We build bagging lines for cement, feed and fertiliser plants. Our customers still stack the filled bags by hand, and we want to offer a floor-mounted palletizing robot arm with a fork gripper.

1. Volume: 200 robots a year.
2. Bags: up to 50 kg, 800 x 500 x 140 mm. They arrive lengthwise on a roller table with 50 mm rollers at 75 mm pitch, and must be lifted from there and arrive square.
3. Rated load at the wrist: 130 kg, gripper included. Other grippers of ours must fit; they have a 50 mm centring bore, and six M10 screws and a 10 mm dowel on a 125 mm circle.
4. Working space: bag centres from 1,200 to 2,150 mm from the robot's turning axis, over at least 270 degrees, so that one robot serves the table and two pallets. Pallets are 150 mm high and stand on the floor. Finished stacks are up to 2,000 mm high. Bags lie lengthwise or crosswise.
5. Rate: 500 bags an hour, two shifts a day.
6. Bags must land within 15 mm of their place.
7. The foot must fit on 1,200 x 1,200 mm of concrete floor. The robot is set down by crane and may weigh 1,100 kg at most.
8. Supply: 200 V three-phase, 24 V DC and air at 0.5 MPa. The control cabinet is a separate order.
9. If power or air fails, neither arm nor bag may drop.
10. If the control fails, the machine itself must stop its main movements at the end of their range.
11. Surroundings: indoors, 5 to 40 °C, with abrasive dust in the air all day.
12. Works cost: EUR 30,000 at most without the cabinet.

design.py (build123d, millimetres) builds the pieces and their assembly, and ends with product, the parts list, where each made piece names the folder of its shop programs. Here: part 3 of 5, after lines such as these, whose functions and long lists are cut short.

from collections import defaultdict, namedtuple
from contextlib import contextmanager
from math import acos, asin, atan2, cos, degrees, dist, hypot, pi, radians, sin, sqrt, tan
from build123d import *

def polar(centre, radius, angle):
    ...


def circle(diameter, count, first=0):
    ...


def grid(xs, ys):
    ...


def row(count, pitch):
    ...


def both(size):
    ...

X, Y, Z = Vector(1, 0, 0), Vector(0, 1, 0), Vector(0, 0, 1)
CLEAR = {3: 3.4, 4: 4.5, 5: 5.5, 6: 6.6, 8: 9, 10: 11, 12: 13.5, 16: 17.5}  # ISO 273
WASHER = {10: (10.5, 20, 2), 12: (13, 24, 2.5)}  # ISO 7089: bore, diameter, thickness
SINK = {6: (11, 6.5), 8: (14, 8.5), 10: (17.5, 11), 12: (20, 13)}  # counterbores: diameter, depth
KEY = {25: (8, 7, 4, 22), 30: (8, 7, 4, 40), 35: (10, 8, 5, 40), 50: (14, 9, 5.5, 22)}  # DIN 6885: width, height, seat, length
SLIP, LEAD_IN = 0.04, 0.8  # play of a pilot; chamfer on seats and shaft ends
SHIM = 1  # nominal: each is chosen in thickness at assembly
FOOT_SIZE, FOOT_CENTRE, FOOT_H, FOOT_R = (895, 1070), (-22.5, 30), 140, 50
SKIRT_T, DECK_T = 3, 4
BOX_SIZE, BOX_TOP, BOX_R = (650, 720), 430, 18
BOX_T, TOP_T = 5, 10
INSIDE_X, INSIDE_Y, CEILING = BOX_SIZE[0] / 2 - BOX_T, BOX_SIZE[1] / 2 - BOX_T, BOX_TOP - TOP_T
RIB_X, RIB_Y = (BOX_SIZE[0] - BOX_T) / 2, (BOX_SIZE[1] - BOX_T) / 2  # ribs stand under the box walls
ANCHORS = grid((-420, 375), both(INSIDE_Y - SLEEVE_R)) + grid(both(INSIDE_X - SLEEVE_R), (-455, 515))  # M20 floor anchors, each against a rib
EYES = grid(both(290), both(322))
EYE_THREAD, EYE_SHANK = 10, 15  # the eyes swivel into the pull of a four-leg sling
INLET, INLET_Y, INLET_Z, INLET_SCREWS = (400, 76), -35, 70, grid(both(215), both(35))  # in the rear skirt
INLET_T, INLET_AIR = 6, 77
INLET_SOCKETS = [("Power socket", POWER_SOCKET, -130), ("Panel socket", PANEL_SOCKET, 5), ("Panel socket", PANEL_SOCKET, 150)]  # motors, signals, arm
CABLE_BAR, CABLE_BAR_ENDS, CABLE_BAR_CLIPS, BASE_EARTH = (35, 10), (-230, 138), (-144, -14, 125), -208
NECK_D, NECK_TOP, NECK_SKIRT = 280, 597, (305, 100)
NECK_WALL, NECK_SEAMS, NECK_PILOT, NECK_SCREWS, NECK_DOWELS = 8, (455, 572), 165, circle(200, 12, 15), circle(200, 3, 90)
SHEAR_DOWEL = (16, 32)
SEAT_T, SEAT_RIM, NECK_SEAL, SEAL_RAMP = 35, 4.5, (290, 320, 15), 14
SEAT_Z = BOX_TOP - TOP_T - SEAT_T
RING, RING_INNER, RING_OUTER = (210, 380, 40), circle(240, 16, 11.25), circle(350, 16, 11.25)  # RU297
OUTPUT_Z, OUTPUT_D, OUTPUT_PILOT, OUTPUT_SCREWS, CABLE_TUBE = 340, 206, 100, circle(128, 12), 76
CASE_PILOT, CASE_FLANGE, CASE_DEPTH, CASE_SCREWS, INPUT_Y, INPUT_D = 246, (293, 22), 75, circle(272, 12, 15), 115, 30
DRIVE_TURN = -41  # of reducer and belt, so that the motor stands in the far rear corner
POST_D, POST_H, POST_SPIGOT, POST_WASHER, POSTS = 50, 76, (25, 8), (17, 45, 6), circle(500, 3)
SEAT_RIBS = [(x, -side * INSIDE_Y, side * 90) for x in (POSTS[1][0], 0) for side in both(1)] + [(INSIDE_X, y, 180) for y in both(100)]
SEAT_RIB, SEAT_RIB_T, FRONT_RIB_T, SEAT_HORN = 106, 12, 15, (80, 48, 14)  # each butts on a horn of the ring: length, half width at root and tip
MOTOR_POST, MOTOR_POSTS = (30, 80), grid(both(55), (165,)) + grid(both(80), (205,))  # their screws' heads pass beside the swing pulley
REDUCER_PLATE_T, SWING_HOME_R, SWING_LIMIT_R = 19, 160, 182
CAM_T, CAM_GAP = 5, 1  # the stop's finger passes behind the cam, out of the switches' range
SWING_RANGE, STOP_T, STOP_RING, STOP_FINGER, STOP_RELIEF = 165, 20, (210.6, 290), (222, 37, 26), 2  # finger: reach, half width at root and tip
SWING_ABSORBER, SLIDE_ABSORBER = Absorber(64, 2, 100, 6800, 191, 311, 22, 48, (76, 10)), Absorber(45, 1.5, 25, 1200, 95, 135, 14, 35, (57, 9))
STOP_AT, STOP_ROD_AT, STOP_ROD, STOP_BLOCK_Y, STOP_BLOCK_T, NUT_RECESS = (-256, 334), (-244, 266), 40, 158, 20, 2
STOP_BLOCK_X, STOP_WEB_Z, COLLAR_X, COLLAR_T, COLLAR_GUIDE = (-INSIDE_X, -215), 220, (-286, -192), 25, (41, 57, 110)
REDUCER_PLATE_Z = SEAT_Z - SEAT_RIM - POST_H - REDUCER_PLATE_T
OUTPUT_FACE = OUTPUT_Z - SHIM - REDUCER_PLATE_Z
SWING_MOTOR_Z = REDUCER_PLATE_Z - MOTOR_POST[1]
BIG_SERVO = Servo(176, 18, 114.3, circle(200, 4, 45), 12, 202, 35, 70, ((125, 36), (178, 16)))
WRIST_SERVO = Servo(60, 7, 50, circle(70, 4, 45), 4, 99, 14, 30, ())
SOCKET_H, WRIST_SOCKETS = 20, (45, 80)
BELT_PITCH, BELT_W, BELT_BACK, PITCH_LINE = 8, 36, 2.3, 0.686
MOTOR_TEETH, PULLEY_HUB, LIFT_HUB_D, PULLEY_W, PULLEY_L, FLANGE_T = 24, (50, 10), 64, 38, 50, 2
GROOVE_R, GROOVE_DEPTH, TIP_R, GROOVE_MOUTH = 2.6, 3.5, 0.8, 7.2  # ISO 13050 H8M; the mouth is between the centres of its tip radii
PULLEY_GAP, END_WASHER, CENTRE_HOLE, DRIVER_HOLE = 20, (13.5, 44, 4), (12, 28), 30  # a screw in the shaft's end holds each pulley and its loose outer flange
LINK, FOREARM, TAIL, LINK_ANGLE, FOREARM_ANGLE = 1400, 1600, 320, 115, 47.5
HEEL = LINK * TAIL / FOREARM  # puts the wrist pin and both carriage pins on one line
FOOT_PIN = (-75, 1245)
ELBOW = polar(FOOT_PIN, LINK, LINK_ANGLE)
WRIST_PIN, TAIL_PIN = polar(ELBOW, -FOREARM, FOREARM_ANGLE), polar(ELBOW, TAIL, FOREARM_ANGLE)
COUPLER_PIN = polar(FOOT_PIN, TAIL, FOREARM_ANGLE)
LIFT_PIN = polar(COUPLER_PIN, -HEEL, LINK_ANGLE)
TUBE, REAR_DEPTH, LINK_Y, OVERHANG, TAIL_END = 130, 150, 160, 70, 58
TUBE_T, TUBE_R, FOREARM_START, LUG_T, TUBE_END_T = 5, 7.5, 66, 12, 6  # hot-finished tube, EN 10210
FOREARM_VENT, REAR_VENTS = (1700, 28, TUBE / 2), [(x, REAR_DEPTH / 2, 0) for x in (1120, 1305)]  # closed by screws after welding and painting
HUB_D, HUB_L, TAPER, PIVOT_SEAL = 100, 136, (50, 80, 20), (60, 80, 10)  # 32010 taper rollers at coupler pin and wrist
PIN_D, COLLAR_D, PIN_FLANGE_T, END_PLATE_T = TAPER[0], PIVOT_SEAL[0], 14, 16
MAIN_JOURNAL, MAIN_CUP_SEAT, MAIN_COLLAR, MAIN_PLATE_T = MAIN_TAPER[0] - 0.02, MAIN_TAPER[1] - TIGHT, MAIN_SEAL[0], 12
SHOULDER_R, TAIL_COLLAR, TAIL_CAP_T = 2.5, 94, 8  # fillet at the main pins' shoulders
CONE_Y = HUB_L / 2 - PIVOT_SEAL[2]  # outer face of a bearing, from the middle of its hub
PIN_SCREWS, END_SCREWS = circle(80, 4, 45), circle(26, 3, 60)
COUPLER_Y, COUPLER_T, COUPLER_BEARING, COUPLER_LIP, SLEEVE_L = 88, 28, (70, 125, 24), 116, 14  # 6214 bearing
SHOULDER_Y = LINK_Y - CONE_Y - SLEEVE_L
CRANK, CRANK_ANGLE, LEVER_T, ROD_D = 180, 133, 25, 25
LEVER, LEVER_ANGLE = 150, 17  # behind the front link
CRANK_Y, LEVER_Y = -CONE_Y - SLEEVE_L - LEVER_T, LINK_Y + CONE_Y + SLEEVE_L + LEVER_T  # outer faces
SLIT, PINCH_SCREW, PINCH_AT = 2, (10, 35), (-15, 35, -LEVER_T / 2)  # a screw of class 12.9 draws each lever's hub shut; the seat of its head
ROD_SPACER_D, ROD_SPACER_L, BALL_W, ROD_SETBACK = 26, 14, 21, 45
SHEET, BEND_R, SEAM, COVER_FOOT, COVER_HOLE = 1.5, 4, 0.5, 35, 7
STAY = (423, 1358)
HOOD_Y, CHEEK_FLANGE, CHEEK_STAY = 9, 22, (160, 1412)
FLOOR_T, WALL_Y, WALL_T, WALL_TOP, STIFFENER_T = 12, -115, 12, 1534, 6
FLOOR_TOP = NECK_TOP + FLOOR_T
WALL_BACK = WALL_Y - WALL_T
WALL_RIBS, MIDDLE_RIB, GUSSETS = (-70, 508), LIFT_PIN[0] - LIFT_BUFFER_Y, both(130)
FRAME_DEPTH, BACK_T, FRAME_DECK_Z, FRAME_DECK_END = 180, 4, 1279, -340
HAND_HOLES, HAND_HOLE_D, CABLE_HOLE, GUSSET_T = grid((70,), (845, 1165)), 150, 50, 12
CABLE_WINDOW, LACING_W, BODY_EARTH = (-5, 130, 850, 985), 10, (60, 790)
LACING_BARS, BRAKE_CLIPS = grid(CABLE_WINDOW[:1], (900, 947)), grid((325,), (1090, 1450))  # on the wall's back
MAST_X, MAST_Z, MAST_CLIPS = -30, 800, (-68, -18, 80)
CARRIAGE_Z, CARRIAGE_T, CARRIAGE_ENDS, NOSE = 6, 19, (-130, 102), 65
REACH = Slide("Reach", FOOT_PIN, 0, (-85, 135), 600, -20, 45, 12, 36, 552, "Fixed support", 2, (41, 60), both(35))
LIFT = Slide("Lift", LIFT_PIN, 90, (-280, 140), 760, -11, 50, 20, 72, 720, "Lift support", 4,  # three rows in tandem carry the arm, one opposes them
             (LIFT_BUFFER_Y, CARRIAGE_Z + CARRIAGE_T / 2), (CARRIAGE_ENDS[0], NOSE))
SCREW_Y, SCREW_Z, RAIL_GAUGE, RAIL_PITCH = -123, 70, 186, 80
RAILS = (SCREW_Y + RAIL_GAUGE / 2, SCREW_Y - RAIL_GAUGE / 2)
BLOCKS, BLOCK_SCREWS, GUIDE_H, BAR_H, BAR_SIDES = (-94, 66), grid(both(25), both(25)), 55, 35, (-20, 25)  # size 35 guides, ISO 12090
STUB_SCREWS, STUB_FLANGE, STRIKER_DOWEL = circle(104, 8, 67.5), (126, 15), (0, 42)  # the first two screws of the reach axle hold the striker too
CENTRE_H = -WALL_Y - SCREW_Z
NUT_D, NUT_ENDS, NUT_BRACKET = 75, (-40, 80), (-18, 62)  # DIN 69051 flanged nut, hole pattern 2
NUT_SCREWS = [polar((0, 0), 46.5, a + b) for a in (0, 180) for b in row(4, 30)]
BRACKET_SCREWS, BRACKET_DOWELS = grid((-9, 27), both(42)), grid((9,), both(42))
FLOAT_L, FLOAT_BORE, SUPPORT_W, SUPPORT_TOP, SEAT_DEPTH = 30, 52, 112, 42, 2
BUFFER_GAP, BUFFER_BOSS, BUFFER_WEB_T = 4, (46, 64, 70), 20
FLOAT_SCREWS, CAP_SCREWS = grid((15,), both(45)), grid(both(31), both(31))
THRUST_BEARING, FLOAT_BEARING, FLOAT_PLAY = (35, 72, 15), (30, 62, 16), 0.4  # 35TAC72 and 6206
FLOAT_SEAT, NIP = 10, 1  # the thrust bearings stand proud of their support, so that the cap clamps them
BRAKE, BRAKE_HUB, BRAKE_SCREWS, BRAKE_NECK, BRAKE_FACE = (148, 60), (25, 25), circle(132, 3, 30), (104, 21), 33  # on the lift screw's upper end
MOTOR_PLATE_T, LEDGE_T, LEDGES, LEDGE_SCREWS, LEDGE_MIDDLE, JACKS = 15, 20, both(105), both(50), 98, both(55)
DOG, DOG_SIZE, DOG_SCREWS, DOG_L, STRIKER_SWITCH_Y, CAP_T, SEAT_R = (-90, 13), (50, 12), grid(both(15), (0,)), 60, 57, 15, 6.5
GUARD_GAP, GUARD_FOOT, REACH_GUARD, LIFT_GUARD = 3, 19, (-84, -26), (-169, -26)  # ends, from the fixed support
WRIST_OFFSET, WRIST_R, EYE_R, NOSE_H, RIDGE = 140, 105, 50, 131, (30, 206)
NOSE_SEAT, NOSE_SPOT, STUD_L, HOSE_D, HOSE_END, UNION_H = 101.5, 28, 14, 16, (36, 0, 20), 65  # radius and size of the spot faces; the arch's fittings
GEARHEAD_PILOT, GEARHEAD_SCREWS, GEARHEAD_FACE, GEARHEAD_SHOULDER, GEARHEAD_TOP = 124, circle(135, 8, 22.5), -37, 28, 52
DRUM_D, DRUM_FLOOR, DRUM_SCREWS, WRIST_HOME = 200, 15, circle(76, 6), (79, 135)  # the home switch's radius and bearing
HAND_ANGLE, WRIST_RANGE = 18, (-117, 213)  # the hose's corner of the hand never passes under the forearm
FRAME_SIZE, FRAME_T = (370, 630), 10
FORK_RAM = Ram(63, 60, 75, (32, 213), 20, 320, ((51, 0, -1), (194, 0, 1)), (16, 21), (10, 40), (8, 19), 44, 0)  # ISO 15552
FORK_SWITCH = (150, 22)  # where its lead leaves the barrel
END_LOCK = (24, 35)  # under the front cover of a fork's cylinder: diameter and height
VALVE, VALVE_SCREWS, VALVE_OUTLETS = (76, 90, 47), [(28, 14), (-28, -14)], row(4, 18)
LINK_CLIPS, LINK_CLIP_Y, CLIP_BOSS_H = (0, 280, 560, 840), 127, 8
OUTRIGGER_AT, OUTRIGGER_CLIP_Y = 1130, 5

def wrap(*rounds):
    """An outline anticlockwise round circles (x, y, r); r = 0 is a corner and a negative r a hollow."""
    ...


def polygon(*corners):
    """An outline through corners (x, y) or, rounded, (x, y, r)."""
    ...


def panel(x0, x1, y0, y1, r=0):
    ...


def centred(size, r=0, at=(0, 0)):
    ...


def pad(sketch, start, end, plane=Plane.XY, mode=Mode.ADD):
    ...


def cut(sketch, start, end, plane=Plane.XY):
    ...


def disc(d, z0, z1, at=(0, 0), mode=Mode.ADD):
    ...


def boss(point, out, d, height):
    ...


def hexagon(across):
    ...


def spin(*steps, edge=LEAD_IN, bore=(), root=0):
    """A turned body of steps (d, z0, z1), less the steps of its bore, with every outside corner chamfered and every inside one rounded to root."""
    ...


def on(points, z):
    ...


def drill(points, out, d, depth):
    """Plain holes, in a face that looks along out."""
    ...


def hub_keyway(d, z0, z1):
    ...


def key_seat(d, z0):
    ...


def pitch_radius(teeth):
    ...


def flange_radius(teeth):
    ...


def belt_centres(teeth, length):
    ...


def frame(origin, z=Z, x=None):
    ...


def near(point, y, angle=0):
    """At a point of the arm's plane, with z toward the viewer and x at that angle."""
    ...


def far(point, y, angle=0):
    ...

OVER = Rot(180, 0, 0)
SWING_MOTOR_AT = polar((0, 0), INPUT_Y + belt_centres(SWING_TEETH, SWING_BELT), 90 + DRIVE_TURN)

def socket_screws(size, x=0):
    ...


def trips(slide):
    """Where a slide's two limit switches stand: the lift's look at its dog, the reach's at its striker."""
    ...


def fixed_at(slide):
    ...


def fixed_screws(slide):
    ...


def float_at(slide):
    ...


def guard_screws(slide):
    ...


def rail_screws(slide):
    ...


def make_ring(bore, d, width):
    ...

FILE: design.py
def make_gearhead_output():
    with BuildPart() as output:
        spin((32 - SLIP, GEARHEAD_FACE - 6, GEARHEAD_FACE), (100, GEARHEAD_FACE, 9.9))
        drill(on(DRUM_SCREWS, GEARHEAD_FACE), -Z, 8, 18)
    return output.part


def make_gearhead_input():
    """The pinion's clamping hub, on the motor's shaft."""
    with BuildPart() as hub:
        disc(30, 10.1, GEARHEAD_TOP - 6)
        disc(WRIST_SERVO.shaft, GEARHEAD_TOP - WRIST_SERVO.shaft_l - 1, GEARHEAD_TOP, mode=Mode.SUBTRACT)
    return hub.part


def make_servo(size):
    """Stator, brake and encoder in their case; the shaft leaves z = 0 along +z, and the sockets look along +x."""
    half, corner, cap = size.flange / 2, size.flange * 0.22, 0.8 * size.length
    with BuildPart() as case:
        pad(centred((size.flange, size.flange), size.flange / 16), -size.flange_t, 0)
        pad(polygon(*[polar(polar((0, 0), half, a), c, a + 90) for a in (0, 90, 180, 270) for c in both(corner)]), -cap, -size.flange_t)
        disc(0.7 * size.flange, -size.length, -cap)
        disc(size.pilot - SLIP, 0, 3)
        disc(size.shaft + 0.1, -cap, 3, mode=Mode.SUBTRACT)
        disc(half + 1, -0.6 * size.length - 0.1, -size.flange_t - 4.9, mode=Mode.SUBTRACT)
        drill(on(size.holes, 0), Z, CLEAR[size.screw], size.flange_t)
        for back, d in size.sockets:
            boss((0.3 * size.flange, 0, -back), X, d, 0.2 * size.flange + SOCKET_H)
        if not size.sockets:
            for back in WRIST_SOCKETS:
                pad(panel(18, half + 14, -13, 5), -back - 7, -back + 7)
    return case.part


def make_rotor(size):
    with BuildPart() as rotor:
        disc(size.shaft, 1 - 0.8 * size.length, size.shaft_l)
        disc(size.flange / 2, -0.6 * size.length, -size.flange_t - 5)
        if size.shaft in KEY:
            key_seat(size.shaft, size.shaft_l - 41)
            drill([(0, 0, size.shaft_l)], Z, *CENTRE_HOLE)
    return rotor.part


def make_pulley(teeth, bore, hub_d=PULLEY_HUB[0]):
    """Flanged on the hub's side, and keywayed; each groove flares out through its tip radii."""
    rim, (start, face) = pitch_radius(teeth) - PITCH_LINE, (PULLEY_L - PULLEY_W, PULLEY_L)
    half, rounds = degrees(asin(GROOVE_MOUTH / 2 / rim)), []
    for angle in row(teeth, 360 / teeth):
        tips = [(*polar((0, 0), rim - TIP_R, angle + side), TIP_R) for side in both(half)]
        rounds += [tips[0], (*polar((0, 0), rim - GROOVE_DEPTH + GROOVE_R, angle), -GROOVE_R), tips[1]]
    with BuildPart() as wheel:
        pad(wrap(*rounds), start, face)
        disc(2 * flange_radius(teeth), start - FLANGE_T, start)
        if rim > hub_d:
            for ends in ((0, start + 14), (face - 14, face)):
                disc(2 * rim - 24, *ends, mode=Mode.SUBTRACT)
        disc(hub_d, 0, PULLEY_L)
        disc(bore, 0, PULLEY_L, mode=Mode.SUBTRACT)
        hub_keyway(bore, 0, PULLEY_L)
        drill([(0, hub_d / 2, PULLEY_HUB[1] / 2)], Y, 6, hub_d / 2)
    return wheel.part


def make_brake():
    """Springs close it, and 24 V open it; its socket looks along +y."""
    d, length = BRAKE
    with BuildPart() as case:
        spin((d, 0, length), bore=[(56, 0, 4), (116, 4, 14), (56, 14, length)])
        drill(on(BRAKE_SCREWS, length), Z, CLEAR[6], length)
        boss((0, d / 2 - 2, length - 20), Y, 12, 14)
    return case.part


def make_brake_hub():
    bore, length = BRAKE_HUB
    with BuildPart() as hub:
        spin((48, 0, 4.2), (114, 4.2, 13.8), (48, 13.8, length), edge=0, bore=[(bore, 0, length)])
        hub_keyway(bore, 0, length)
    return hub.part


def make_belt(teeth, length):
    """The belt's back, round the driven pulley at the origin and the motor's along +y; its teeth are left off"""
    loop = lambda extra: wrap((0, 0, pitch_radius(teeth) + extra), (0, belt_centres(teeth, length), pitch_radius(MOTOR_TEETH) + extra))
    with BuildPart() as belt:
        pad(loop(BELT_BACK - PITCH_LINE), *both(BELT_W / 2))
        cut(loop(0.02 - PITCH_LINE), *both(BELT_W / 2))
    return belt.part


def make_rail(slide):
    with BuildPart() as rail:
        pad(rail_section(0), *both(slide.rail / 2), Plane.YZ)
        drill(on(rail_screws(slide), 29), Z, CLEAR[8], 29)
        drill(on(rail_screws(slide), 29), Z, 14, 12)
    return rail.part


def rail_section(play):
    flank = [(17, 0), (17, 10), (13, 14), (13, 18), (17, 22), (17, 29 + play)]
    return polygon(*[(y + play, z) for y, z in flank], *[(-y - play, z) for y, z in flank[::-1]])


def make_guide_block():
    with BuildPart() as block:
        pad(centred((80, 70)), 7.5, GUIDE_H)
        pad(centred((112, 68)), 7.5, GUIDE_H - 2)
        cut(rail_section(0.05), -56, 56, Plane.YZ)
        drill(on(BLOCK_SCREWS, GUIDE_H), Z, 8, 12)
        with Locations(frame((56, 0, GUIDE_H - 12), X)):
            add(make_grease_nipple())
    return block.part


def make_ball_screw(slide):
    """z = 0 is the pin at the start of its travel; the ends come machined."""
    shoulder, end = fixed_at(slide) + slide.rows * THRUST_BEARING[2] - NIP, float_at(slide) + FLOAT_SEAT
    journal, wheel, tail = FLOAT_BEARING[0], fixed_at(slide) - PULLEY_GAP, end + FLOAT_BEARING[2] + 14
    with BuildPart() as screw:
        spin((journal, wheel - PULLEY_L + NIP, wheel), (THRUST_BEARING[0], wheel, shoulder), (slide.screw, shoulder, end - 5), (38, end - 5, end),
             (journal, end, tail), edge=0.3)
        key_seat(journal, wheel - 45)
        drill([(0, 0, wheel - PULLEY_L + NIP)], -Z, *CENTRE_HOLE)
        if slide is LIFT:
            hub = float_at(slide) + FLOAT_L + BRAKE_FACE
            spin((28, tail, hub), (BRAKE_HUB[0], hub, hub + BRAKE_HUB[1] - NIP), edge=0)
            key_seat(BRAKE_HUB[0], hub + 1)
            drill([(0, 0, hub + BRAKE_HUB[1] - NIP)], Z, *CENTRE_HOLE)
    return screw.part


def make_ball_nut(slide):
    with BuildPart() as nut:
        spin((NUT_D - SLIP, NUT_ENDS[0], NUT_BRACKET[1]), (110, NUT_BRACKET[1], NUT_ENDS[1]), bore=[(slide.screw + 0.1, *NUT_ENDS)])
        pad(centred((120, 85)), *NUT_ENDS, mode=Mode.INTERSECT)
        drill(on(NUT_SCREWS, NUT_ENDS[1]), Z, CLEAR[10], NUT_ENDS[1] - NUT_BRACKET[1])
        with Locations((49, 0, NUT_ENDS[1])):
            add(make_grease_nipple())
    return nut.part


def make_grease_nipple():
    """DIN 71412 A; z = 0 is its seat."""
    with BuildPart() as nipple:
        revolve(Plane.XZ * polygon((0, -5.5), (3, -5.5), (3, 3), (2.2, 4), (2.2, 5.5), (3.25, 6.5), (3.25, 8), (2, 10), (0, 10)), Axis.Z)
        pad(hexagon(7), 0, 3)
    return nipple.part


def make_tube_plug(depth):
    inside = [size - 2 * TUBE_T + 0.1 for size in (depth, TUBE)]
    with BuildPart() as plug:
        pad(centred((depth, TUBE), TUBE_R), 0, 8)
        fillet(plug.edges().group_by(Axis.Z)[-1], 3)
        pad(centred(inside, TUBE_R - TUBE_T), -11, 0)
        cut(centred((inside[0] - 6, inside[1] - 6), 2), -11, 4)
    return plug.part


def make_rod_end():
    """ISO 12240-4, series K; the shank lies along +x."""
    with BuildPart() as end:
        disc(42, -7.5, 7.5)
        boss((18, 0, 0), X, 16, 48)
        Sphere(14.35, mode=Mode.SUBTRACT)
    return end.part


def make_rod_end_ball():
    with BuildPart() as ball:
        Sphere(14.3)
        Box(40, 40, BALL_W, mode=Mode.INTERSECT)
        disc(16.02, *both(BALL_W), mode=Mode.SUBTRACT)
    return ball.part


def make_rod_boot():
    """Glued to a rod end's face, z = 0; its lip lies round the ball."""
    with BuildPart() as boot:
        revolve(Plane.XZ * polygon((12.3, 0), (17.5, 0), (17.5, 1.5), (14, 2.8), (10.1, 2.8), (11.35, 1.4)), Axis.Z)
    return boot.part


def make_lifting_eye():
    with BuildPart() as eye:
        spin((EYE_THREAD, -EYE_SHANK, 0), (25, 0, 8), edge=0)
        with Locations((0, 0, 23)):
            Torus(17.5, 5, rotation=(90, 0, 0))
    return eye.part


def make_barrel(ram):
    """Hangs on its rear eye at the origin; the rod leaves along +x, and the port elbows stand on -z."""
    (start, end), half = ram.body, ram.size / 2
    middle, (eye, width) = (start + end - ram.stroke) / 2, ram.eye
    with BuildPart() as barrel:
        pad(centred((ram.size - 3, ram.size - 3), 10), start, end, Plane.YZ)
        for a, b in ((start, start + 28), (end - 28, end)):
            pad(centred((ram.size, ram.size), 6), a, b, Plane.YZ)
        pad(wrap((0, 0, eye + 1), (start, -eye - 4, 0), (start, eye + 4, 0)), *both(width / 2))
        disc(eye, *both(half), mode=Mode.SUBTRACT)
        drill([(middle - 10, 0, 0)], -X, ram.bore, ram.stroke + 20)
        drill([(end, 0, 0)], X, ram.rod + 0.1, end - middle)
        for x, y, way in ram.ports:
            boss((x, y, 1 - half), -Z, 13, 18)
            boss((x, y, -half - 10), way * X, 11, 18)
        if ram is FORK_RAM:
            pad(centred((54, 7), 1, (FORK_SWITCH[0] - 27, FORK_SWITCH[1])), -half - 6, 2 - half)
            boss((end - 14, 3 - half, 0), -Y, *END_LOCK)
    return barrel.part


def make_piston_rod(ram):
    middle, (eye, width) = (sum(ram.body) - ram.stroke) / 2, ram.eye
    with BuildPart() as rod:
        boss((middle - 10, 0, 0), X, ram.bore - 0.1, 20)
        boss((middle, 0, 0), X, ram.rod, ram.length - middle - 25)
        pad(wrap((ram.length, 0, eye + 3), (ram.length - 32, 11, 0), (ram.length - 32, -11, 0)), *both(width / 2))
        disc(eye, *both(width), (ram.length, 0), Mode.SUBTRACT)
    return rod.part

def make_valve_block():
    """Two 5/2 valves on a manifold: air and signals enter at +y, a fork's switch plugs into each end, and eight outlet elbows hang below."""
    with BuildPart() as block:
        pad(centred(VALVE, 4), -VALVE[2], 0)
        drill(on(VALVE_SCREWS, 0), Z, CLEAR[5], VALVE[2])
        for u in both(20):
            boss((u, VALVE[1] / 2, -24), Y, 14, 12)
        for side in both(1):
            boss((0, side * VALVE[1] / 2, -36), side * Y, 8, 6)
        for u, side in grid(VALVE_OUTLETS, both(1)):
            boss((u, side * 30, -VALVE[2]), -Z, 13, 14)
            boss((u, side * 30, -VALVE[2] - 7), side * Y, 11, 18)
    return block.part


def make_air_elbow():
    """Its thread points to -z and its mouth along +x; a ring under its hexagon seals on a flat face."""
    with BuildPart() as elbow:
        disc(12, -8, 0)
        pad(hexagon(17), 0, 5)
        disc(16, 5, 25)
        boss((0, 0, 16), X, 15, 24)
        drill([(0, 0, -8)], -Z, 6, 26)
        drill([(24, 0, 16)], X, 5.5, 24)
    return elbow.part


def bulkhead_stud():
    """Passes right through a wall, which so sees no air; an elbow screws into its flat end."""
    disc(20, -STUD_L, 0)
    pad(hexagon(24), 0, 8)
    drill([(0, 0, -STUD_L)], -Z, 12, 11)


def make_air_bulkhead():
    """The arch's hose is gripped over 24 in the sleeve that points along +x."""
    x, _, z = HOSE_END
    with BuildPart() as elbow:
        bulkhead_stud()
        disc(22, 8, z + 12)
        boss((0, 0, z), X, HOSE_D + 5, x)
        disc(9, -STUD_L, z + 5, mode=Mode.SUBTRACT)
        drill([HOSE_END], X, 8, x)
    return elbow.part


def make_air_union():
    with BuildPart() as union:
        bulkhead_stud()
        disc(HOSE_D + 5, 8, UNION_H)
        disc(8, -STUD_L, UNION_H, mode=Mode.SUBTRACT)
    return union.part


def make_hand_socket():
    with BuildPart() as socket:
        spin((16, -STUD_L, 0), (12, 0, 14), edge=0)
        pad(hexagon(19), 0, 4)
    return socket.part


def make_air_inlet(m, thread):
    with BuildPart() as union:
        disc(m, -thread, 0)
        pad(hexagon(m + 5), 0, 8)
        disc(15, 8, 22)
        disc(6, -thread, 22, mode=Mode.SUBTRACT)
    return union.part


def make_gland(m, bore):
    with BuildPart() as gland:
        spin((m, -8, 0), (m + 2, 0, 7), (m + 5, 7, 25), edge=0.5)
        pad(hexagon(m + 3), 0, 3.5)
        disc(bore, -8, 25, mode=Mode.SUBTRACT)
    return gland.part


def make_clip(d):
    """A cushioned loop, DIN 3016: its screw stands at the origin and the cable runs along x."""
    with BuildPart() as clip:
        boss((-7.5, d / 2 + 10, d / 2 + 2), X, d + 4, 15)
        pad(panel(-7.5, 7.5, -8, d / 2 + 10), 0, 2)
        drill([(7.5, d / 2 + 10, d / 2 + 2)], X, d, 15)
        drill([(0, 0, 2)], Z, CLEAR[6], 2)
    return clip.part


def make_switch(m, length):
    """An inductive barrel switch; it senses at z = 0 and its socket looks along +z."""
    with BuildPart() as switch:
        disc(m, 0, length)
    return switch.part


def make_panel_socket(size):
    with BuildPart() as socket:
        pad(centred((size + 10, 43), 4), 0, 4)
        pad(centred((size - 10, 43), 4), 4, 28)
        pad(centred((size - 19, 34), 3), -16, 0)
        cut(centred((size - 17, 36), 3), 14, 28)
        drill(on(socket_screws(size), 4), Z, CLEAR[4], 4)
    return socket.part


def make_absorber(size):
    """Its head is struck at z = 0."""
    with BuildPart() as absorber:
        spin((size.head, 0, 12), (size.rod, 12, size.length - size.body), (size.thread, size.length - size.body, size.length))
    return absorber.part


def make_dowel(d, length):
    with BuildPart() as dowel:
        spin((d, 0, length))
    return dowel.part


def make_lock_nut(m, d, width):
    with BuildPart() as nut:
        add(make_ring(m, d, width))
        for slot in circle(d, 4):
            cut(centred((5, 5), at=slot), 0, width)
    return nut.part


# ---------------------------------------------------------------- where each copy goes, in the order of assembly
places, bodies, joins, order, fasteners = defaultdict(list), defaultdict(list), [], [[]], {}
joints, loops, couples, drives, clips = [], [], [], [], {}
WRIST = Pos(WRIST_PIN[0] - WRIST_OFFSET, 0, WRIST_PIN[1] - EYE_R)
LINK_BACK = near(FOOT_PIN, 0, LINK_ANGLE) * frame((0, -TUBE / 2, 0), -Y, -X)  # x down the front link, y the product's
HAND = WRIST * Pos(0, 0, GEARHEAD_FACE - DRUM_FLOOR - FRAME_T) * Rot(0, 0, HAND_ANGLE)


def numbers(vector):
    return [round(v, 4) + 0 for v in vector]


def point(where, x=0, y=0, z=0):
    return numbers((where * Pos(x, y, z)).position)


def way(where, direction=Z):
    return (where * Pos(direction)).position - where.position


def at(copy):
    piece, _, number = copy.rpartition("-")
    return places[piece][int(number) - 1]


def over(where, points, z=0, turn=Location()):
    return [where * Pos(x, y, z) * turn for x, y in points]


def place(piece, where, body):
    places[piece].append(where)
    bodies[body].append(f"{piece}-{len(places[piece])}")
    return bodies[body][-1]


def step(names, come, travel):
    order[-1].append({"put": names, "from": numbers(come), "travel": travel} if order[-1] else {"put": names})


def put(piece, wheres, body, come=None, travel=60, **joined):
    """Adds copies in one step. They come in along their own z unless told; weld=..., press=... name what they join."""
    many = isinstance(wheres, list)
    names = [place(piece, where, body) for where in (wheres if many else [wheres])]
    step(names, come or way(at(names[0])), travel)
    for kind, others in joined.items():
        joins.extend([name, other, kind] for name in names for other in ([others] if isinstance(others, str) else others))
    return names if many else names[0]


def by_path(*moves):
    """The last step takes several straight moves, given from its place outward."""
    order[-1][-1] = {"put": order[-1][-1]["put"], "path": [numbers(move) for move in moves]}


def unit(*parts, come=None, travel=60):
    """The parts (piece, place, body) of one bought unit."""
    names = [place(*part) for part in parts]
    step(names, come or way(parts[0][1]), travel)
    return names


def screws(m, length, wheres, body, kind="Screw", travel=None):
    """All screws go in with medium-strength threadlocker."""
    piece = f"{kind} M{m}x{length}"
    fasteners[piece] = {"bought": {"Screw": "ISO4762", "Button screw": "ISO7380", "Set screw": "ISO4026"}[kind] + f" M{m}x{length}"}
    return put(piece, wheres, body, travel=travel or length + 2 * m)


@contextmanager
def group(name, come, travel):
    order.append([])
    yield
    steps = order.pop()
    first = not order[-1]
    order[-1] += [{"group": name, "steps": steps}, {"put": ["@" + name]} if first else {"put": ["@" + name], "from": numbers(come), "travel": travel}]


def hinge(name, carrier, body, where, span=None):
    joints.append({"name": name, "type": "hinge", "on": carrier, "moves": body, "at": point(where), "axis": numbers(way(where)), **({"range": span} if span else {})})


def bearing(name, where, shaft_body, housing_body, come=None):
    return unit((name + " inner ring", where, shaft_body), (name + " outer ring", where, housing_body), come=come, travel=90)


def pressed_bearing(name, where, shaft, housing, come):
    """shaft and housing are (copy, body)."""
    rings = bearing(name, where, shaft[1], housing[1], come)
    joins.extend([ring, copy, "press"] for ring, (copy, _) in zip(rings, (shaft, housing)))


def bearing_cap(where):
    put("Bearing cap", where, "body")
    screws(8, 30, over(where, CAP_SCREWS, CAP_T), "body")


def clip(name, size, where, body, aside=None):
    """A clip and its screw; aside is the way out from between other pieces."""
    copy = put(f"Cable clip {size}", where, body, travel=100)
    clips[name] = {"by": copy, "at": point(where, 0, size / 2 + 10, size / 2 + 2), "along": numbers(way(where, X))}
    screws(6, 8, where * Pos(0, 0, 2), body, travel=100)
    for entry in order[-1][-2:] if aside else []:
        entry["path"] = [numbers(Vector(entry.pop("from")) * 45), numbers(aside * 4 * entry.pop("travel"))]


def slot_screws(m, length, wheres, body):
    """A washer under each head bridges a motor plate's slot"""
    put(f"Washer M{m}", wheres, body, travel=20)
    screws(m, length, [where * Pos(0, 0, WASHER[m][2]) for where in wheres], body)


def end_washer(where, body, piece="End washer", aside=None):
    put(piece, where, body, travel=20)
    if aside:
        by_path(way(where) * 20, aside)
    screws(CENTRE_HOLE[0], 25, where * Pos(0, 0, END_WASHER[2]), body)


def keyed_pulley(piece, bore, where, body, key_at):
    put(f"Key {KEY[bore][0]}", where * Pos(0, 0, key_at), body, way(where, X), 20)
    put(piece, where, body, travel=70)
    screws(6, 8, where * frame((0, bore / 2 + 8, PULLEY_HUB[1] / 2), Y), body, "Set screw")


def belt_stage(axis, where, carrier, driven):
    """The belt slides onto the open ends of both pulleys with the motor slid in; the lift's comes through the wall's window."""
    rotor, pinion, aside = f"{axis.lower()} rotor", f"Motor pulley-{len(places['Motor pulley'])}", -400 * Y if axis == "Lift" else None
    belt = put(f"{axis} belt", where * Pos(0, 0, PULLEY_L - PULLEY_W / 2), carrier)
    if aside:
        by_path(way(where) * (PULLEY_W + 1), aside)
    end_washer(where * Pos(0, 0, PULLEY_L), driven, {"Lift": "Large pulley flange", "Swing": "Swing pulley flange"}.get(axis, "Pulley flange"), aside)
    end_washer(at(pinion) * Pos(0, 0, PULLEY_L), rotor, "Small pulley flange", aside)
    couples.append({"follows": rotor, "drive": driven, "between": [pinion, f"{axis} pulley-1"], "belt": belt})


def build_base():
    """MIG-welded."""
    origin = Location()
    deck = put("Foot deck", Pos(0, 0, FOOT_H - DECK_T), "base")
    ribs = put("Short rib", [near((0, 0), y + BOX_T / 2) for y in both(RIB_Y)], "base", -Z, 150, weld=deck)
    long_ribs = put("Long rib", [frame((x - BOX_T / 2, 0, 0), X) for x in both(RIB_X)], "base", -Z, 150, weld=deck)
    for copy, (x, y) in zip(put("Anchor sleeve", over(origin, ANCHORS), "base", -Z, 150, weld=deck), ANCHORS):
        joins.append([copy, ribs[y > 0] if abs(x) > RIB_X else long_ribs[x > 0], "weld"])
    put("Cable bar", Pos(RIB_X - (BOX_T + CABLE_BAR[0]) / 2, 0, INLET_Z + INLET[1] / 2), "base", -Z, 150, weld=long_ribs[1])
    skirt = put("Front skirt", Pos(FOOT_CENTRE), "base", -Z, 150, weld=[deck, *ribs])
    put("Rear skirt", Pos(FOOT_CENTRE), "base", -Z, 150, weld=[deck, skirt, *ribs])
    walls = [put("Near box wall", Pos(0, 0, FOOT_H), "base", weld=deck)]
    walls += [put("Far box wall", Pos(0, 0, FOOT_H), "base", travel=300, weld=[deck, *walls])]
    blocks = put("Stop block", [near((0, 0), side * STOP_BLOCK_Y + STOP_BLOCK_T * (side > 0)) for side in both(1)], "base", Z, 300, weld=walls[0])
    web = put("Stop web", Pos(0, 0, STOP_WEB_Z), "base", travel=300, weld=[*blocks, walls[0]])
    stays = [put("Front rib", near((-INSIDE_X, 0), FRONT_RIB_T / 2), "base", Z, 300, weld=[walls[0], web])]
    for x, y, turn in SEAT_RIBS:
        stays.append(put("Seat rib", Pos(x, y) * Rot(0, 0, turn) * near((0, 0), SEAT_RIB_T / 2), "base", Z, 300, weld=walls[y > -INSIDE_Y]))
    with group("base top", Z, 100):
        top = put("Top plate", Pos(0, 0, CEILING), "base", weld=walls + blocks + stays)
        put("Seat ring", Pos(0, 0, SEAT_Z), "base", -Z, weld=[top, *stays])
    build_swing_stop()
    put("Lifting eye", over(origin, EYES, BOX_TOP, Rot(0, 0, -45)), "base")


def build_swing_stop():
    """With 130 kg at full reach and 145 deg/s an absorber takes 3.9 kJ of its 6.8, at 44 kN and 9.4 kNm"""
    size, width = SWING_ABSORBER, SWING_ABSORBER.nut[1]
    for name, side, (inner, outer) in (("near", near(STOP_AT, 0), (0, NUT_RECESS)), ("far", far(STOP_AT, 0), (NUT_RECESS, 0))):
        with group(f"{name} swing buffer", X, 85):
            put("Swing buffer", side * Pos(0, 0, COLLAR_T / 2), "base")
            put("Buffer nut M64", side * Pos(0, 0, STOP_BLOCK_Y + inner - width), "base", travel=size.body)
        by_path(-way(side) * (NUT_RECESS + 1), 85 * X, -450 * Z)
        start = STOP_BLOCK_Y + STOP_BLOCK_T - outer
        put("Buffer nut M64", side * Pos(0, 0, start), "base")
        by_path(way(side) * (COLLAR_T + size.length - start), 85 * X, -450 * Z)
    with group("buffer collar", X, 100):
        collar = put("Buffer collar", near((0, 0), 0), "base")
        put("Collar guide", near(STOP_ROD_AT, 0), "base", travel=100, weld=collar)
        put("Buffer rod", near(STOP_ROD_AT, 0), "base", travel=250)
    by_path(100 * X, -450 * Z)
    for side in (near, far):
        screws(16, 40, side(STOP_ROD_AT, 0) * Pos(0, 0, STOP_BLOCK_Y + STOP_BLOCK_T), "base", travel=45)


def build_swing():
    """The base hangs upside down in a turning fixture for all that comes from below."""
    origin, ring_z = Location(), SEAT_Z - RING[2]
    unit(("Slewing inner ring", Pos(0, 0, ring_z), "body"), ("Slewing outer ring", Pos(0, 0, ring_z), "base"), come=-Z, travel=420)
    screws(12, 45, over(origin, RING_OUTER, ring_z + SINK[12][1], OVER), "base", travel=420)
    with group("neck", Z, 150):
        foot = put("Neck foot", Pos(0, 0, OUTPUT_Z), "body")
        tube = put("Neck tube", Pos(0, 0, NECK_SEAMS[0]), "body", weld=foot)
        put("Neck head", Pos(0, 0, NECK_SEAMS[1]), "body", weld=tube)
    put("Stop lug", Pos(0, 0, ring_z), "body", -Z, 420)
    put("Swing cam", Pos(0, 0, ring_z - STOP_T), "body", -Z, 420)
    screws(12, 80, over(origin, RING_INNER, ring_z - STOP_T - CAM_T, OVER), "body", travel=420)
    put("Neck seal", Pos(0, 0, BOX_TOP - NECK_SEAL[2]), "base", travel=250, press="Top plate-1")
    plate, top = Pos(0, 0, REDUCER_PLATE_Z), REDUCER_PLATE_T
    reducer, motor = plate * Rot(0, 0, DRIVE_TURN), Pos(*SWING_MOTOR_AT, SWING_MOTOR_Z) * Rot(0, 180, 0)
    shaft = reducer * Pos(0, INPUT_Y, -MOTOR_POST[1]) * Rot(0, 180, 0)
    wheel = shaft * Pos(0, 0, PULLEY_GAP)
    with group("swing drive", -Z, 450):
        carrier = put("Reducer plate", plate, "base")
        put("Post", over(plate, POSTS, top), "base", press=carrier)
        parts = unit(("Swing reducer case", reducer, "base"), ("Swing reducer output", reducer, "body"), ("Swing reducer input", shaft, "swing input"), come=-Z, travel=80)
        screws(12, 40, over(reducer, CASE_SCREWS, -CASE_FLANGE[1], OVER), "base")
        for mouth in (reducer * Pos(0, 0, OUTPUT_FACE + 7), reducer * Pos(0, 0, -CASE_DEPTH - 3) * OVER):
            put("Tube bush", mouth, "body", press=parts[1])
        put("Output shim", reducer * Pos(0, 0, OUTPUT_FACE), "body")
        switches = grid((SWING_HOME_R, SWING_LIMIT_R), (0,))
        for piece, spot in zip(("Home switch", "Swing limit switch"), over(origin, switches, ring_z - STOP_T - CAM_T - CAM_GAP, OVER)):
            put(piece, spot, "base")
        put("Switch nut M12", over(plate, switches, 0, OVER), "base")
        for spot in over(reducer, MOTOR_POSTS):
            put("Motor post", spot * Pos(0, 0, -MOTOR_POST[1]), "base", -Z, 150)
            screws(12, 40, spot * Pos(0, 0, top), "base")
        with group("swing motor", -Z, 300):
            put("Swing motor plate", Pos(0, 0, SWING_MOTOR_Z - MOTOR_PLATE_T), "base")
            servo = unit(("Swing motor", motor, "base"), ("Swing rotor", motor, "swing rotor"), come=Z, travel=80)
            screws(12, 30, over(motor, BIG_SERVO.holes, -BIG_SERVO.flange_t, OVER), "base")
            keyed_pulley("Motor pulley", BIG_SERVO.shaft, motor * Pos(0, 0, PULLEY_GAP), "swing rotor", 9)
        slot_screws(12, 35, over(reducer, MOTOR_POSTS, -MOTOR_POST[1] - MOTOR_PLATE_T, OVER), "base")
        keyed_pulley("Swing pulley", INPUT_D, wheel, "swing input", 5)
        belt_stage("Swing", wheel, "base", "swing input")
    put("Post washer", over(plate, POSTS, 0, OVER), "base", travel=420)
    screws(16, 130, over(plate, POSTS, -POST_WASHER[2], OVER), "base", travel=420)
    screws(12, 40, over(reducer, OUTPUT_SCREWS, OUTPUT_FACE + SHIM + 20), "body")
    hinge("swing", "base", "body", Pos(0, 0, ring_z + RING[2] / 2), list(both(SWING_RANGE)))
    hinge("swing input", "base", "swing input", shaft * OVER)
    hinge("swing rotor", "base", "swing rotor", motor * OVER)
    couples.insert(0, {"follows": "swing input", "drive": "swing", "ratio": 69, "between": [parts[2], parts[1]], "unit": True})
    # 19 Nm (57 peak) x 44/24 x 69 x 0.8 is 1,920 (5,770), so the reducer's rating is the limit; top speed at 3,000 rpm
    # That speed is below the 145 deg/s for which the stop is laid out.
    drives.append({"joint": "swing", "by": servo, "rated": 1470, "peak": 3675, "speed": 142, "brake": True})
    inlet = frame((FOOT_CENTRE[0] + FOOT_SIZE[0] / 2, INLET_Y, INLET_Z), X)
    with group("inlet", X, 80):
        put("Connector plate", inlet, "base")
        for piece, size, x in INLET_SOCKETS:
            put(piece, inlet * Pos(x, 0, INLET_T), "base")
            screws(4, 10, over(inlet, socket_screws(size, x), INLET_T + 4), "base")
        put("Air inlet", inlet * Pos(INLET_AIR, 0, INLET_T), "base")
    screws(5, 12, over(inlet, INLET_SCREWS, INLET_T), "base", "Button screw")
    put("Earth stud", at("Cable bar-1") * Pos(0, BASE_EARTH) * OVER, "base", travel=150)


def screw_frame(slide):
    """On a ball screw's axis, at the start of the pin's travel: z along it, y toward the wall and the motor."""
    return near(slide.pin, 0, slide.angle) * frame((slide.travel[0], SCREW_Y, SCREW_Z), X)


def rail_frames(slide):
    x = sum(slide.travel) / 2 + slide.rail_shift
    return [near(slide.pin, 0, slide.angle) * frame((x, y, -WALL_Y - BAR_H), -Z, along) for y, along in zip(RAILS, (-X, X))]


def buffer_frames(slide):
    """On the heads of a slide's two absorbers: z along each toward its body, x away from the wall."""
    return [near(slide.pin, 0, slide.angle) * frame((end + face + side * BUFFER_GAP, *slide.buffer), side * X, -Z) for end, face, side in zip(slide.travel, slide.strikes, both(1))]


def build_body():
    origin, size = Location(), SLIDE_ABSORBER
    middle, half = size.length - size.body / 2, BUFFER_BOSS[2] / 2
    with group("body frame", Z, 150):
        floor = put("Platform", Pos(0, 0, NECK_TOP), "body")
        wall = put("Wall", near((0, FLOOR_TOP), WALL_Y), "body", Z, weld=floor)
        for slide in (REACH, LIFT):
            put(f"{slide.name} bar", rail_frames(slide), "body", weld=wall)
            put("Motor ledge", [screw_frame(slide) * frame((x - LEDGE_T / 2, CENTRE_H + WALL_T, fixed_at(slide)), X) for x in LEDGES], "body", -Y, 200, weld=wall)
            for head in buffer_frames(slide):
                web = put(f"{slide.name} web", head * Pos(WALL_Y + slide.buffer[1], 0, middle) * Rot(90, 0, 0), "body", Y, 480, weld=wall)
                put("Buffer boss", head * Pos(0, 0, middle), "body", Y, 480, weld=web)
        upright = lambda x, z: frame((x + STIFFENER_T / 2, WALL_BACK, z), -X, -Y)
        ribs = put("Wall rib", [upright(x, FLOOR_TOP) for x in (WALL_RIBS[0], MIDDLE_RIB, WALL_RIBS[1])], "body", -Y, 200, weld=[wall, floor])
        put("Gusset", [frame((x - GUSSET_T / 2, WALL_Y, FLOOR_TOP), X) for x in GUSSETS], "body", Y, 480, weld=[wall, floor, "Reach bar-2"])
        put("Cable mast", frame((MAST_X, 0, MAST_Z), X, -Z), "body", Y, 480, weld=wall)
        put("Lacing bar", [near(spot, WALL_BACK) for spot in LACING_BARS], "body", weld=wall)
        deck = put("Frame deck", Pos(0, 0, FRAME_DECK_Z), "body", -Y, 200, weld=[wall, *ribs])
        put("Top rib", upright(MIDDLE_RIB, FRAME_DECK_Z + STIFFENER_T), "body", -Y, 200, weld=[wall, deck])
        put("Back plate", near((0, 0), WALL_BACK - FRAME_DEPTH), "body", weld=[floor, deck, *ribs[:2]])
        put("Neck skirt", at(floor), "body", -Z, weld=floor)
    put("Dowel 16x32", over(origin, NECK_DOWELS, FLOOR_TOP - SHEAR_DOWEL[1]), "body", press=["Neck head-1", floor])  # they take the swing stop's torque
    screws(12, 40, over(origin, NECK_SCREWS, FLOOR_TOP), "body")
    # At top speed with 130 kg and no power, arm, screw and rotor bring an absorber 1,050 J of its 1,200, at under 60 kN.
    for head in buffer_frames(REACH) + buffer_frames(LIFT):
        put("Slide buffer", head, "body")
        by_path(-way(head) * size.body, 500 * Y)
        for start, free in ((middle - half - size.nut[1], -2 * size.nut[1]), (middle + half, size.length + 2)):
            put("Buffer nut M45", head * Pos(0, 0, start), "body")
            by_path(way(head) * (free - start), 500 * Y)
    put("Cover stay", near(STAY, WALL_BACK), "body", travel=200)
    screws(6, 16, far(STAY, WALL_Y - SINK[6][1]), "body")
    put("Cheek stay", far(CHEEK_STAY, WALL_Y), "body", travel=480)
    screws(6, 20, near(CHEEK_STAY, WALL_BACK), "body")
    put("Earth stud", near(BODY_EARTH, WALL_BACK), "body", travel=200)


def build_brake(where, spindle):
    """The arm turns the lift screw with up to 47 Nm; this brake holds 64 without motor, belt or pulleys."""
    face = where * Pos(0, 0, BRAKE_FACE)
    hub = face * Rot(0, 0, 180)
    put("Brake flange", where, "body", travel=80)
    screws(8, 40, over(face, CAP_SCREWS, -SINK[8][1]), "body")
    put("Brake key", hub * Pos(0, 0, 1), spindle, way(hub, X), 20)
    unit(("Lift brake", face, "body"), ("Lift brake hub", hub, spindle))
    screws(6, 70, over(face, BRAKE_SCREWS, BRAKE[1]), "body")
    end_washer(hub * Pos(0, 0, BRAKE_HUB[1]), spindle)


def build_slide(slide):
    axis, here, start = slide.name.lower(), near(slide.pin, 0, slide.angle), screw_frame(slide)
    carriage, spindle, rotor = f"{axis} carriage", f"{axis} screw", f"{axis} rotor"
    along, back = way(start), Rot(0, 180, 0)
    for rail, y in zip(rail_frames(slide), RAILS):
        put(f"{slide.name} rail", rail, "body", travel=450)
        screws(8, 30, over(rail, rail_screws(slide), 17), "body")
        put(f"{slide.name} block", over(here, grid(BLOCKS, (y,)), -WALL_Y - BAR_H, OVER), carriage, -X if slide is REACH else Z, 560)
    nut, fixed, floating = start * Pos(0, 0, -slide.travel[0]), start * Pos(0, 0, fixed_at(slide)), start * Pos(0, 0, float_at(slide))
    wheel, rings = fixed * Pos(0, 0, -PULLEY_GAP) * back, fixed * Pos(0, 0, -NIP)
    with group(spindle, Y, 480):
        screw, ball_nut = unit((f"{slide.name} screw", start * Rot(0, 0, 180), spindle), (f"{slide.name} nut", nut, carriage))
        bracket = put("Nut bracket", nut, carriage, -along, 600)
        screws(10, 35, over(nut, NUT_SCREWS, NUT_ENDS[1]), carriage)
        put("Dowel 10x24", [nut * frame((y, 12 - CENTRE_H, x), -Y) for x, y in BRACKET_DOWELS], carriage, press=bracket)
        with group(f"{axis} fixed support", -along, 200):
            put(slide.support, fixed, "body")
            for k in reversed(range(slide.rows)):
                bearing("Thrust bearing", rings * Pos(0, 0, k * THRUST_BEARING[2]), spindle, "body", -along)
        put("Lock nut", rings * back, spindle, travel=90)
        bearing_cap(rings * back)
        keyed_pulley(f"{slide.name} pulley", FLOAT_BEARING[0], wheel, spindle, 5)
        with group(f"{axis} floating support", along, 140):
            put("Floating support", floating, "body")
            bearing("Floating bearing", floating * Pos(0, 0, FLOAT_SEAT), spindle, "body")
        put("Tail nut", floating * Pos(0, 0, FLOAT_SEAT + FLOAT_BEARING[2]), spindle, travel=80)
        if slide is LIFT:
            build_brake(floating * Pos(0, 0, FLOAT_L), spindle)
        else:
            bearing_cap(floating * Pos(0, 0, FLOAT_L))
    for support, points in ((fixed, fixed_screws(slide)), (floating, FLOAT_SCREWS)):
        screws(10, 90, [support * frame((y, SINK[10][1] - SUPPORT_TOP, x), -Y) for x, y in points], "body")
    face = here * Pos(0, 0, CARRIAGE_Z)
    with group(carriage, Y, 480):
        if slide is LIFT:
            put("Lift carriage", face, carriage)
            put("Switch dog", face * Pos(*DOG, CARRIAGE_T), carriage)
            screws(6, 25, over(face * Pos(DOG), DOG_SCREWS, SINK[6][1], OVER), carriage)
        else:
            pinned = [put("Carriage", face, carriage), put("Striker", face * Pos(0, 0, CARRIAGE_T), carriage)]
            put("Dowel 16x32", face * Pos(*STRIKER_DOWEL, CARRIAGE_T - SHEAR_DOWEL[1] / 2), carriage, Y, press=pinned)
    screws(8, 20, over(face, [(x + a, y + b) for x, y in grid(BLOCKS, RAILS) for a, b in BLOCK_SCREWS], SINK[8][1], OVER), carriage)
    screws(10, 25, over(face * Pos(0, SCREW_Y), BRACKET_SCREWS, SINK[10][1], OVER), carriage)
    put(f"{slide.name} axle", here * OVER, carriage, travel=400)
    for length, points in [(30, STUB_SCREWS)] if slide is LIFT else [(55, STUB_SCREWS[:2]), (30, STUB_SCREWS[2:])]:
        screws(12, length, over(face, points, -STUB_FLANGE[1], OVER), carriage)
    put("Limit switch", over(face, trips(slide), CARRIAGE_T + DOG_L + 2), "body")
    put("Switch nut M12", over(here, trips(slide), -WALL_BACK), "body")
    centres = belt_centres(slide.teeth, slide.belt)
    plate = fixed * Pos(0, centres) * back
    motor = plate * Rot(0, 0, 2 * slide.angle)  # the sockets look toward the window in the wall
    with group(f"{axis} motor", -Y, 250):
        put("Motor plate", plate, "body")
        servo = unit(("Slide motor", motor, "body"), ("Slide rotor", motor, rotor), come=along, travel=90)
        screws(12, 30, over(motor, BIG_SERVO.holes, -BIG_SERVO.flange_t, OVER), "body")
        keyed_pulley("Motor pulley", BIG_SERVO.shaft, motor * Pos(0, 0, PULLEY_GAP), rotor, 9)
    slot_screws(10, 35, over(fixed * Pos(0, CENTRE_H + WALL_T + LEDGE_MIDDLE) * back, grid(LEDGES, LEDGE_SCREWS), MOTOR_PLATE_T), "body")
    couples.append({"follows": spindle, "drive": axis, "ratio": 360 / slide.lead, "between": [screw, ball_nut], "unit": True})
    belt_stage(slide.name, wheel, "body", spindle)
    screws(8, 20, [fixed * frame((x, centres - BIG_SERVO.flange / 2 - 20, -MOTOR_PLATE_T / 2 - 1), -Y) for x in JACKS], "body", "Set screw")  # tension the belt
    guard = here * Pos(slide.travel[0] + fixed_at(slide), SCREW_Y, -WALL_Y) * OVER
    if slide is LIFT:
        with group("lift guard", Y, 480):
            hat = put("Lift guard", guard, "body")
            put("Guard top", guard * frame((LIFT_GUARD[1], 0, 0), X), "body", weld=hat)
    else:
        put("Reach guard", guard, "body", travel=480)
    screws(5, 10, over(guard, guard_screws(slide), SHEET), "body", "Button screw")
    joints.append({"name": axis, "type": "slide", "on": "body", "moves": carriage, "at": point(nut), "axis": numbers(-along), "range": [-slide.travel[1], -slide.travel[0]]})
    hinge(spindle, "body", spindle, fixed * Pos(0, 0, THRUST_BEARING[2]))
    hinge(rotor, "body", rotor, plate * back)
    # 19 Nm (57 peak) x the belt's ratio x 2 pi / lead x 0.9 up to 2,000 rpm; top speed at 3,000
    travel = slide.lead * MOTOR_TEETH / slide.teeth
    thrust = int(19000 * 2 * pi / travel * 0.9 / 100) * 100
    drives.append({"joint": axis, "by": servo, "rated": thrust, "peak": 3 * thrust, "speed": int(3000 / 60 * travel), "brake": True})


def fill_hub(hub, body, pin_body):
    """Two taper rollers back to back, and a seal outside each."""
    cone, cup, seal = ("Main cone", "Main cup", "Main seal") if hub.startswith("Main") else ("Taper cone", "Taper cup", "Pivot seal")
    for side in (at(hub), at(hub) * OVER):
        rings = unit(*[(piece, side * Pos(0, 0, CONE_Y - TAPER[2]), carrier) for piece, carrier in ((cone, pin_body), (cup, body))])
        joins.append([rings[1], hub, "press"])
        put(seal, side * Pos(0, 0, CONE_Y), body, press=hub)


def end_plate(where, body, main=False):
    piece, t, screw = ("Main end plate", MAIN_PLATE_T, 20) if main else ("End plate", END_PLATE_T, 25)
    put("Preload shim", where * Pos(0, 0, -2 - SHIM), body)
    put(piece, where, body)
    screws(8, screw, over(where, END_SCREWS, t - SINK[8][1]), body)
    put("Grease nipple", where * Pos(0, 0, t), body, travel=20)


def keyed_lever(piece, where, body, shaft):
    """Sleeve, key, lever and end plate on a shaft's end; where is the lever's outer face. It is clamped once the bearings are preloaded."""
    put("Seal sleeve", where * Pos(0, 0, -LEVER_T - SLEEVE_L), body)
    put("Key 14", where * Pos(0, 0, -LEVER_T), body, way(where), 40, press=shaft)
    put(piece, where, body, clamp=shaft)
    end_plate(where, body)
    screws(*PINCH_SCREW, where * frame(PINCH_AT, -X), body)


def bolted_pin(piece, where, body, travel):
    put(piece, where, body, -way(where), travel)
    screws(8, 20, over(where, PIN_SCREWS, SINK[8][1] - PIN_FLANGE_T, OVER), body)


def build_link(piece, foot, length, hubs):
    body, here = piece.lower(), near(foot, LINK_Y, LINK_ANGLE)
    with group(body, Y, 300):
        tube = put(piece, here, body)
        names = [put("Hub" if pin_body == "coupler" else "Main hub", here * Pos(x, 0), body, travel=150, weld=tube) for x, pin_body in hubs]
        if piece == "Front link":
            put("Clip boss", [LINK_BACK * Pos(-x, LINK_CLIP_Y) for x in LINK_CLIPS], body, weld=tube)
            put("Cable outrigger", LINK_BACK * Pos(-OUTRIGGER_AT, 0), body, weld=tube)
        else:
            screws(6, 12, [here * frame(vent, Y) for vent in REAR_VENTS], body, "Button screw")
        for hub, (_, pin_body) in zip(names, hubs):
            fill_hub(hub, body, pin_body)
        for x, out in ((-OVERHANG, -X), (length + OVERHANG, X)):
            put(piece + " plug", here * frame((x, 0, 0), out), body, press=tube)

def build_arm():
    put("Shoulder sleeve", far(FOOT_PIN, COUPLER_Y - COUPLER_BEARING[2] - SLEEVE_L), "reach carriage", travel=300)
    with group("coupler", Y, 350):
        put("Coupler", near(FOOT_PIN, COUPLER_Y, FOREARM_ANGLE), "coupler")
        bearing("Coupler bearing", near(FOOT_PIN, COUPLER_Y), "reach carriage", "coupler", Y)
        bolted_pin("Coupler pin", far(COUPLER_PIN, COUPLER_Y - COUPLER_T, FOREARM_ANGLE), "coupler", 200)
    for pin, body in ((FOOT_PIN, "reach carriage"), (LIFT_PIN, "lift carriage")):
        put("Shoulder sleeve", far(pin, SHOULDER_Y), body, travel=300)
    build_link("Front link", FOOT_PIN, LINK, [(0, "reach carriage"), (LINK, "bell crank")])
    keyed_lever("Levelling lever", far(FOOT_PIN, LEVER_Y, LEVER_ANGLE), "reach carriage", "Reach axle-1")
    build_link("Rear link", LIFT_PIN, HEEL + LINK, [(0, "lift carriage"), (HEEL, "coupler"), (HEEL + LINK, "forearm")])
    end_plate(far(LIFT_PIN, LINK_Y + CONE_Y, LIFT.angle), "lift carriage", main=True)
    end_plate(far(COUPLER_PIN, LINK_Y + CONE_Y, FOREARM_ANGLE), "coupler")
    put("Elbow sleeve", near(ELBOW, LINK_Y - CONE_Y), "bell crank")
    here = near(WRIST_PIN, 0, FOREARM_ANGLE)
    with group("forearm", -Y, 300):
        tube = put("Forearm", here, "forearm")
        elbow_hub = put("Main hub", here * Pos(FOREARM, 0), "forearm", travel=150, weld=tube)
        tail_boss = put("Tail boss", here * Pos(FOREARM + TAIL, 0), "forearm", travel=150, weld=tube)
        put("Forearm end", here * frame((FOREARM + TAIL + TAIL_END, 0, 0), X), "forearm", weld=tube)
        end = put("Forearm end", here * frame((FOREARM_START, 0, 0), -X), "forearm", weld=tube)
        lugs = put("Forearm lug", [here * Pos(0, 0, z - LUG_T / 2) for z in both(52)], "forearm", way(here, -X), weld=end)
        wrist_hub = put("Hub", here, "forearm", travel=150, weld=lugs)
        fill_hub(elbow_hub, "forearm", "bell crank")
        fill_hub(wrist_hub, "forearm", "wrist")
        put("Tail pin", far(TAIL_PIN, 0, FOREARM_ANGLE), "forearm", travel=160, press=tail_boss)
        put("Tail cap", near(TAIL_PIN, -HUB_L / 2), "forearm")
        screws(10, 30, near(TAIL_PIN, -HUB_L / 2 - TAIL_CAP_T), "forearm", "Button screw")
        put("Shoulder sleeve", far(TAIL_PIN, SHOULDER_Y), "forearm", travel=150)
    end_plate(far(TAIL_PIN, LINK_Y + CONE_Y, FOREARM_ANGLE), "forearm", main=True)
    put("Elbow shaft", far(ELBOW, 0, LEVER_ANGLE), "bell crank", -Y, 380)
    keyed_lever("Levelling lever", far(ELBOW, LEVER_Y, LEVER_ANGLE), "bell crank", "Elbow shaft-1")
    keyed_lever("Elbow crank", near(ELBOW, CRANK_Y, CRANK_ANGLE), "bell crank", "Elbow shaft-1")
    hinge("link foot", "reach carriage", "front link", near(FOOT_PIN, LINK_Y))
    hinge("elbow", "front link", "forearm", near(ELBOW, 0))
    hinge("heel", "lift carriage", "rear link", near(LIFT_PIN, LINK_Y))
    hinge("coupler", "reach carriage", "coupler", near(FOOT_PIN, COUPLER_Y - COUPLER_BEARING[2] / 2))
    hinge("bell crank", "front link", "bell crank", near(ELBOW, LINK_Y))
    hinge("wrist level", "forearm", "wrist", near(WRIST_PIN, 0))
    loops.extend({"between": [body, "rear link"], "at": point(near(pin, LINK_Y)), "axis": [0, -1, 0]} for body, pin in (("coupler", COUPLER_PIN), ("forearm", TAIL_PIN)))


def build_rod(piece, first, last):
    """first and last are (the face that the rod's pin stands on, with x along the rod; its body)."""
    body, middle = piece.lower(), Pos(0, 0, ROD_SPACER_L + BALL_W / 2)
    for face, carrier in (first, last):
        put("Rod spacer", face, carrier)
    with group(body, way(first[0]), 80):
        put(piece, first[0] * middle * frame((ROD_SETBACK, 0, 0), X), body)
        for face, carrier in (first, last):
            with group(f"{body} end at {carrier}", way(face, -X), 60):
                rod_end, _ = unit(("Rod end", face * middle, body), ("Rod end ball", face * middle, carrier))
                for side in (face * middle, face * middle * OVER):
                    put("Rod boot", side * Pos(0, 0, 7.5), body, glue=rod_end)
                put("Rod nut", face * middle * frame((ROD_SETBACK - 8, 0, 0), X), body)
    for face, carrier in (first, last):
        screws(16, 55, face * Pos(0, 0, ROD_SPACER_L + BALL_W), carrier)
    hinge(body, first[1], body, first[0] * middle)
    loops.append({"between": [body, last[1]], "at": point(last[0] * middle), "axis": [0, -1, 0]})
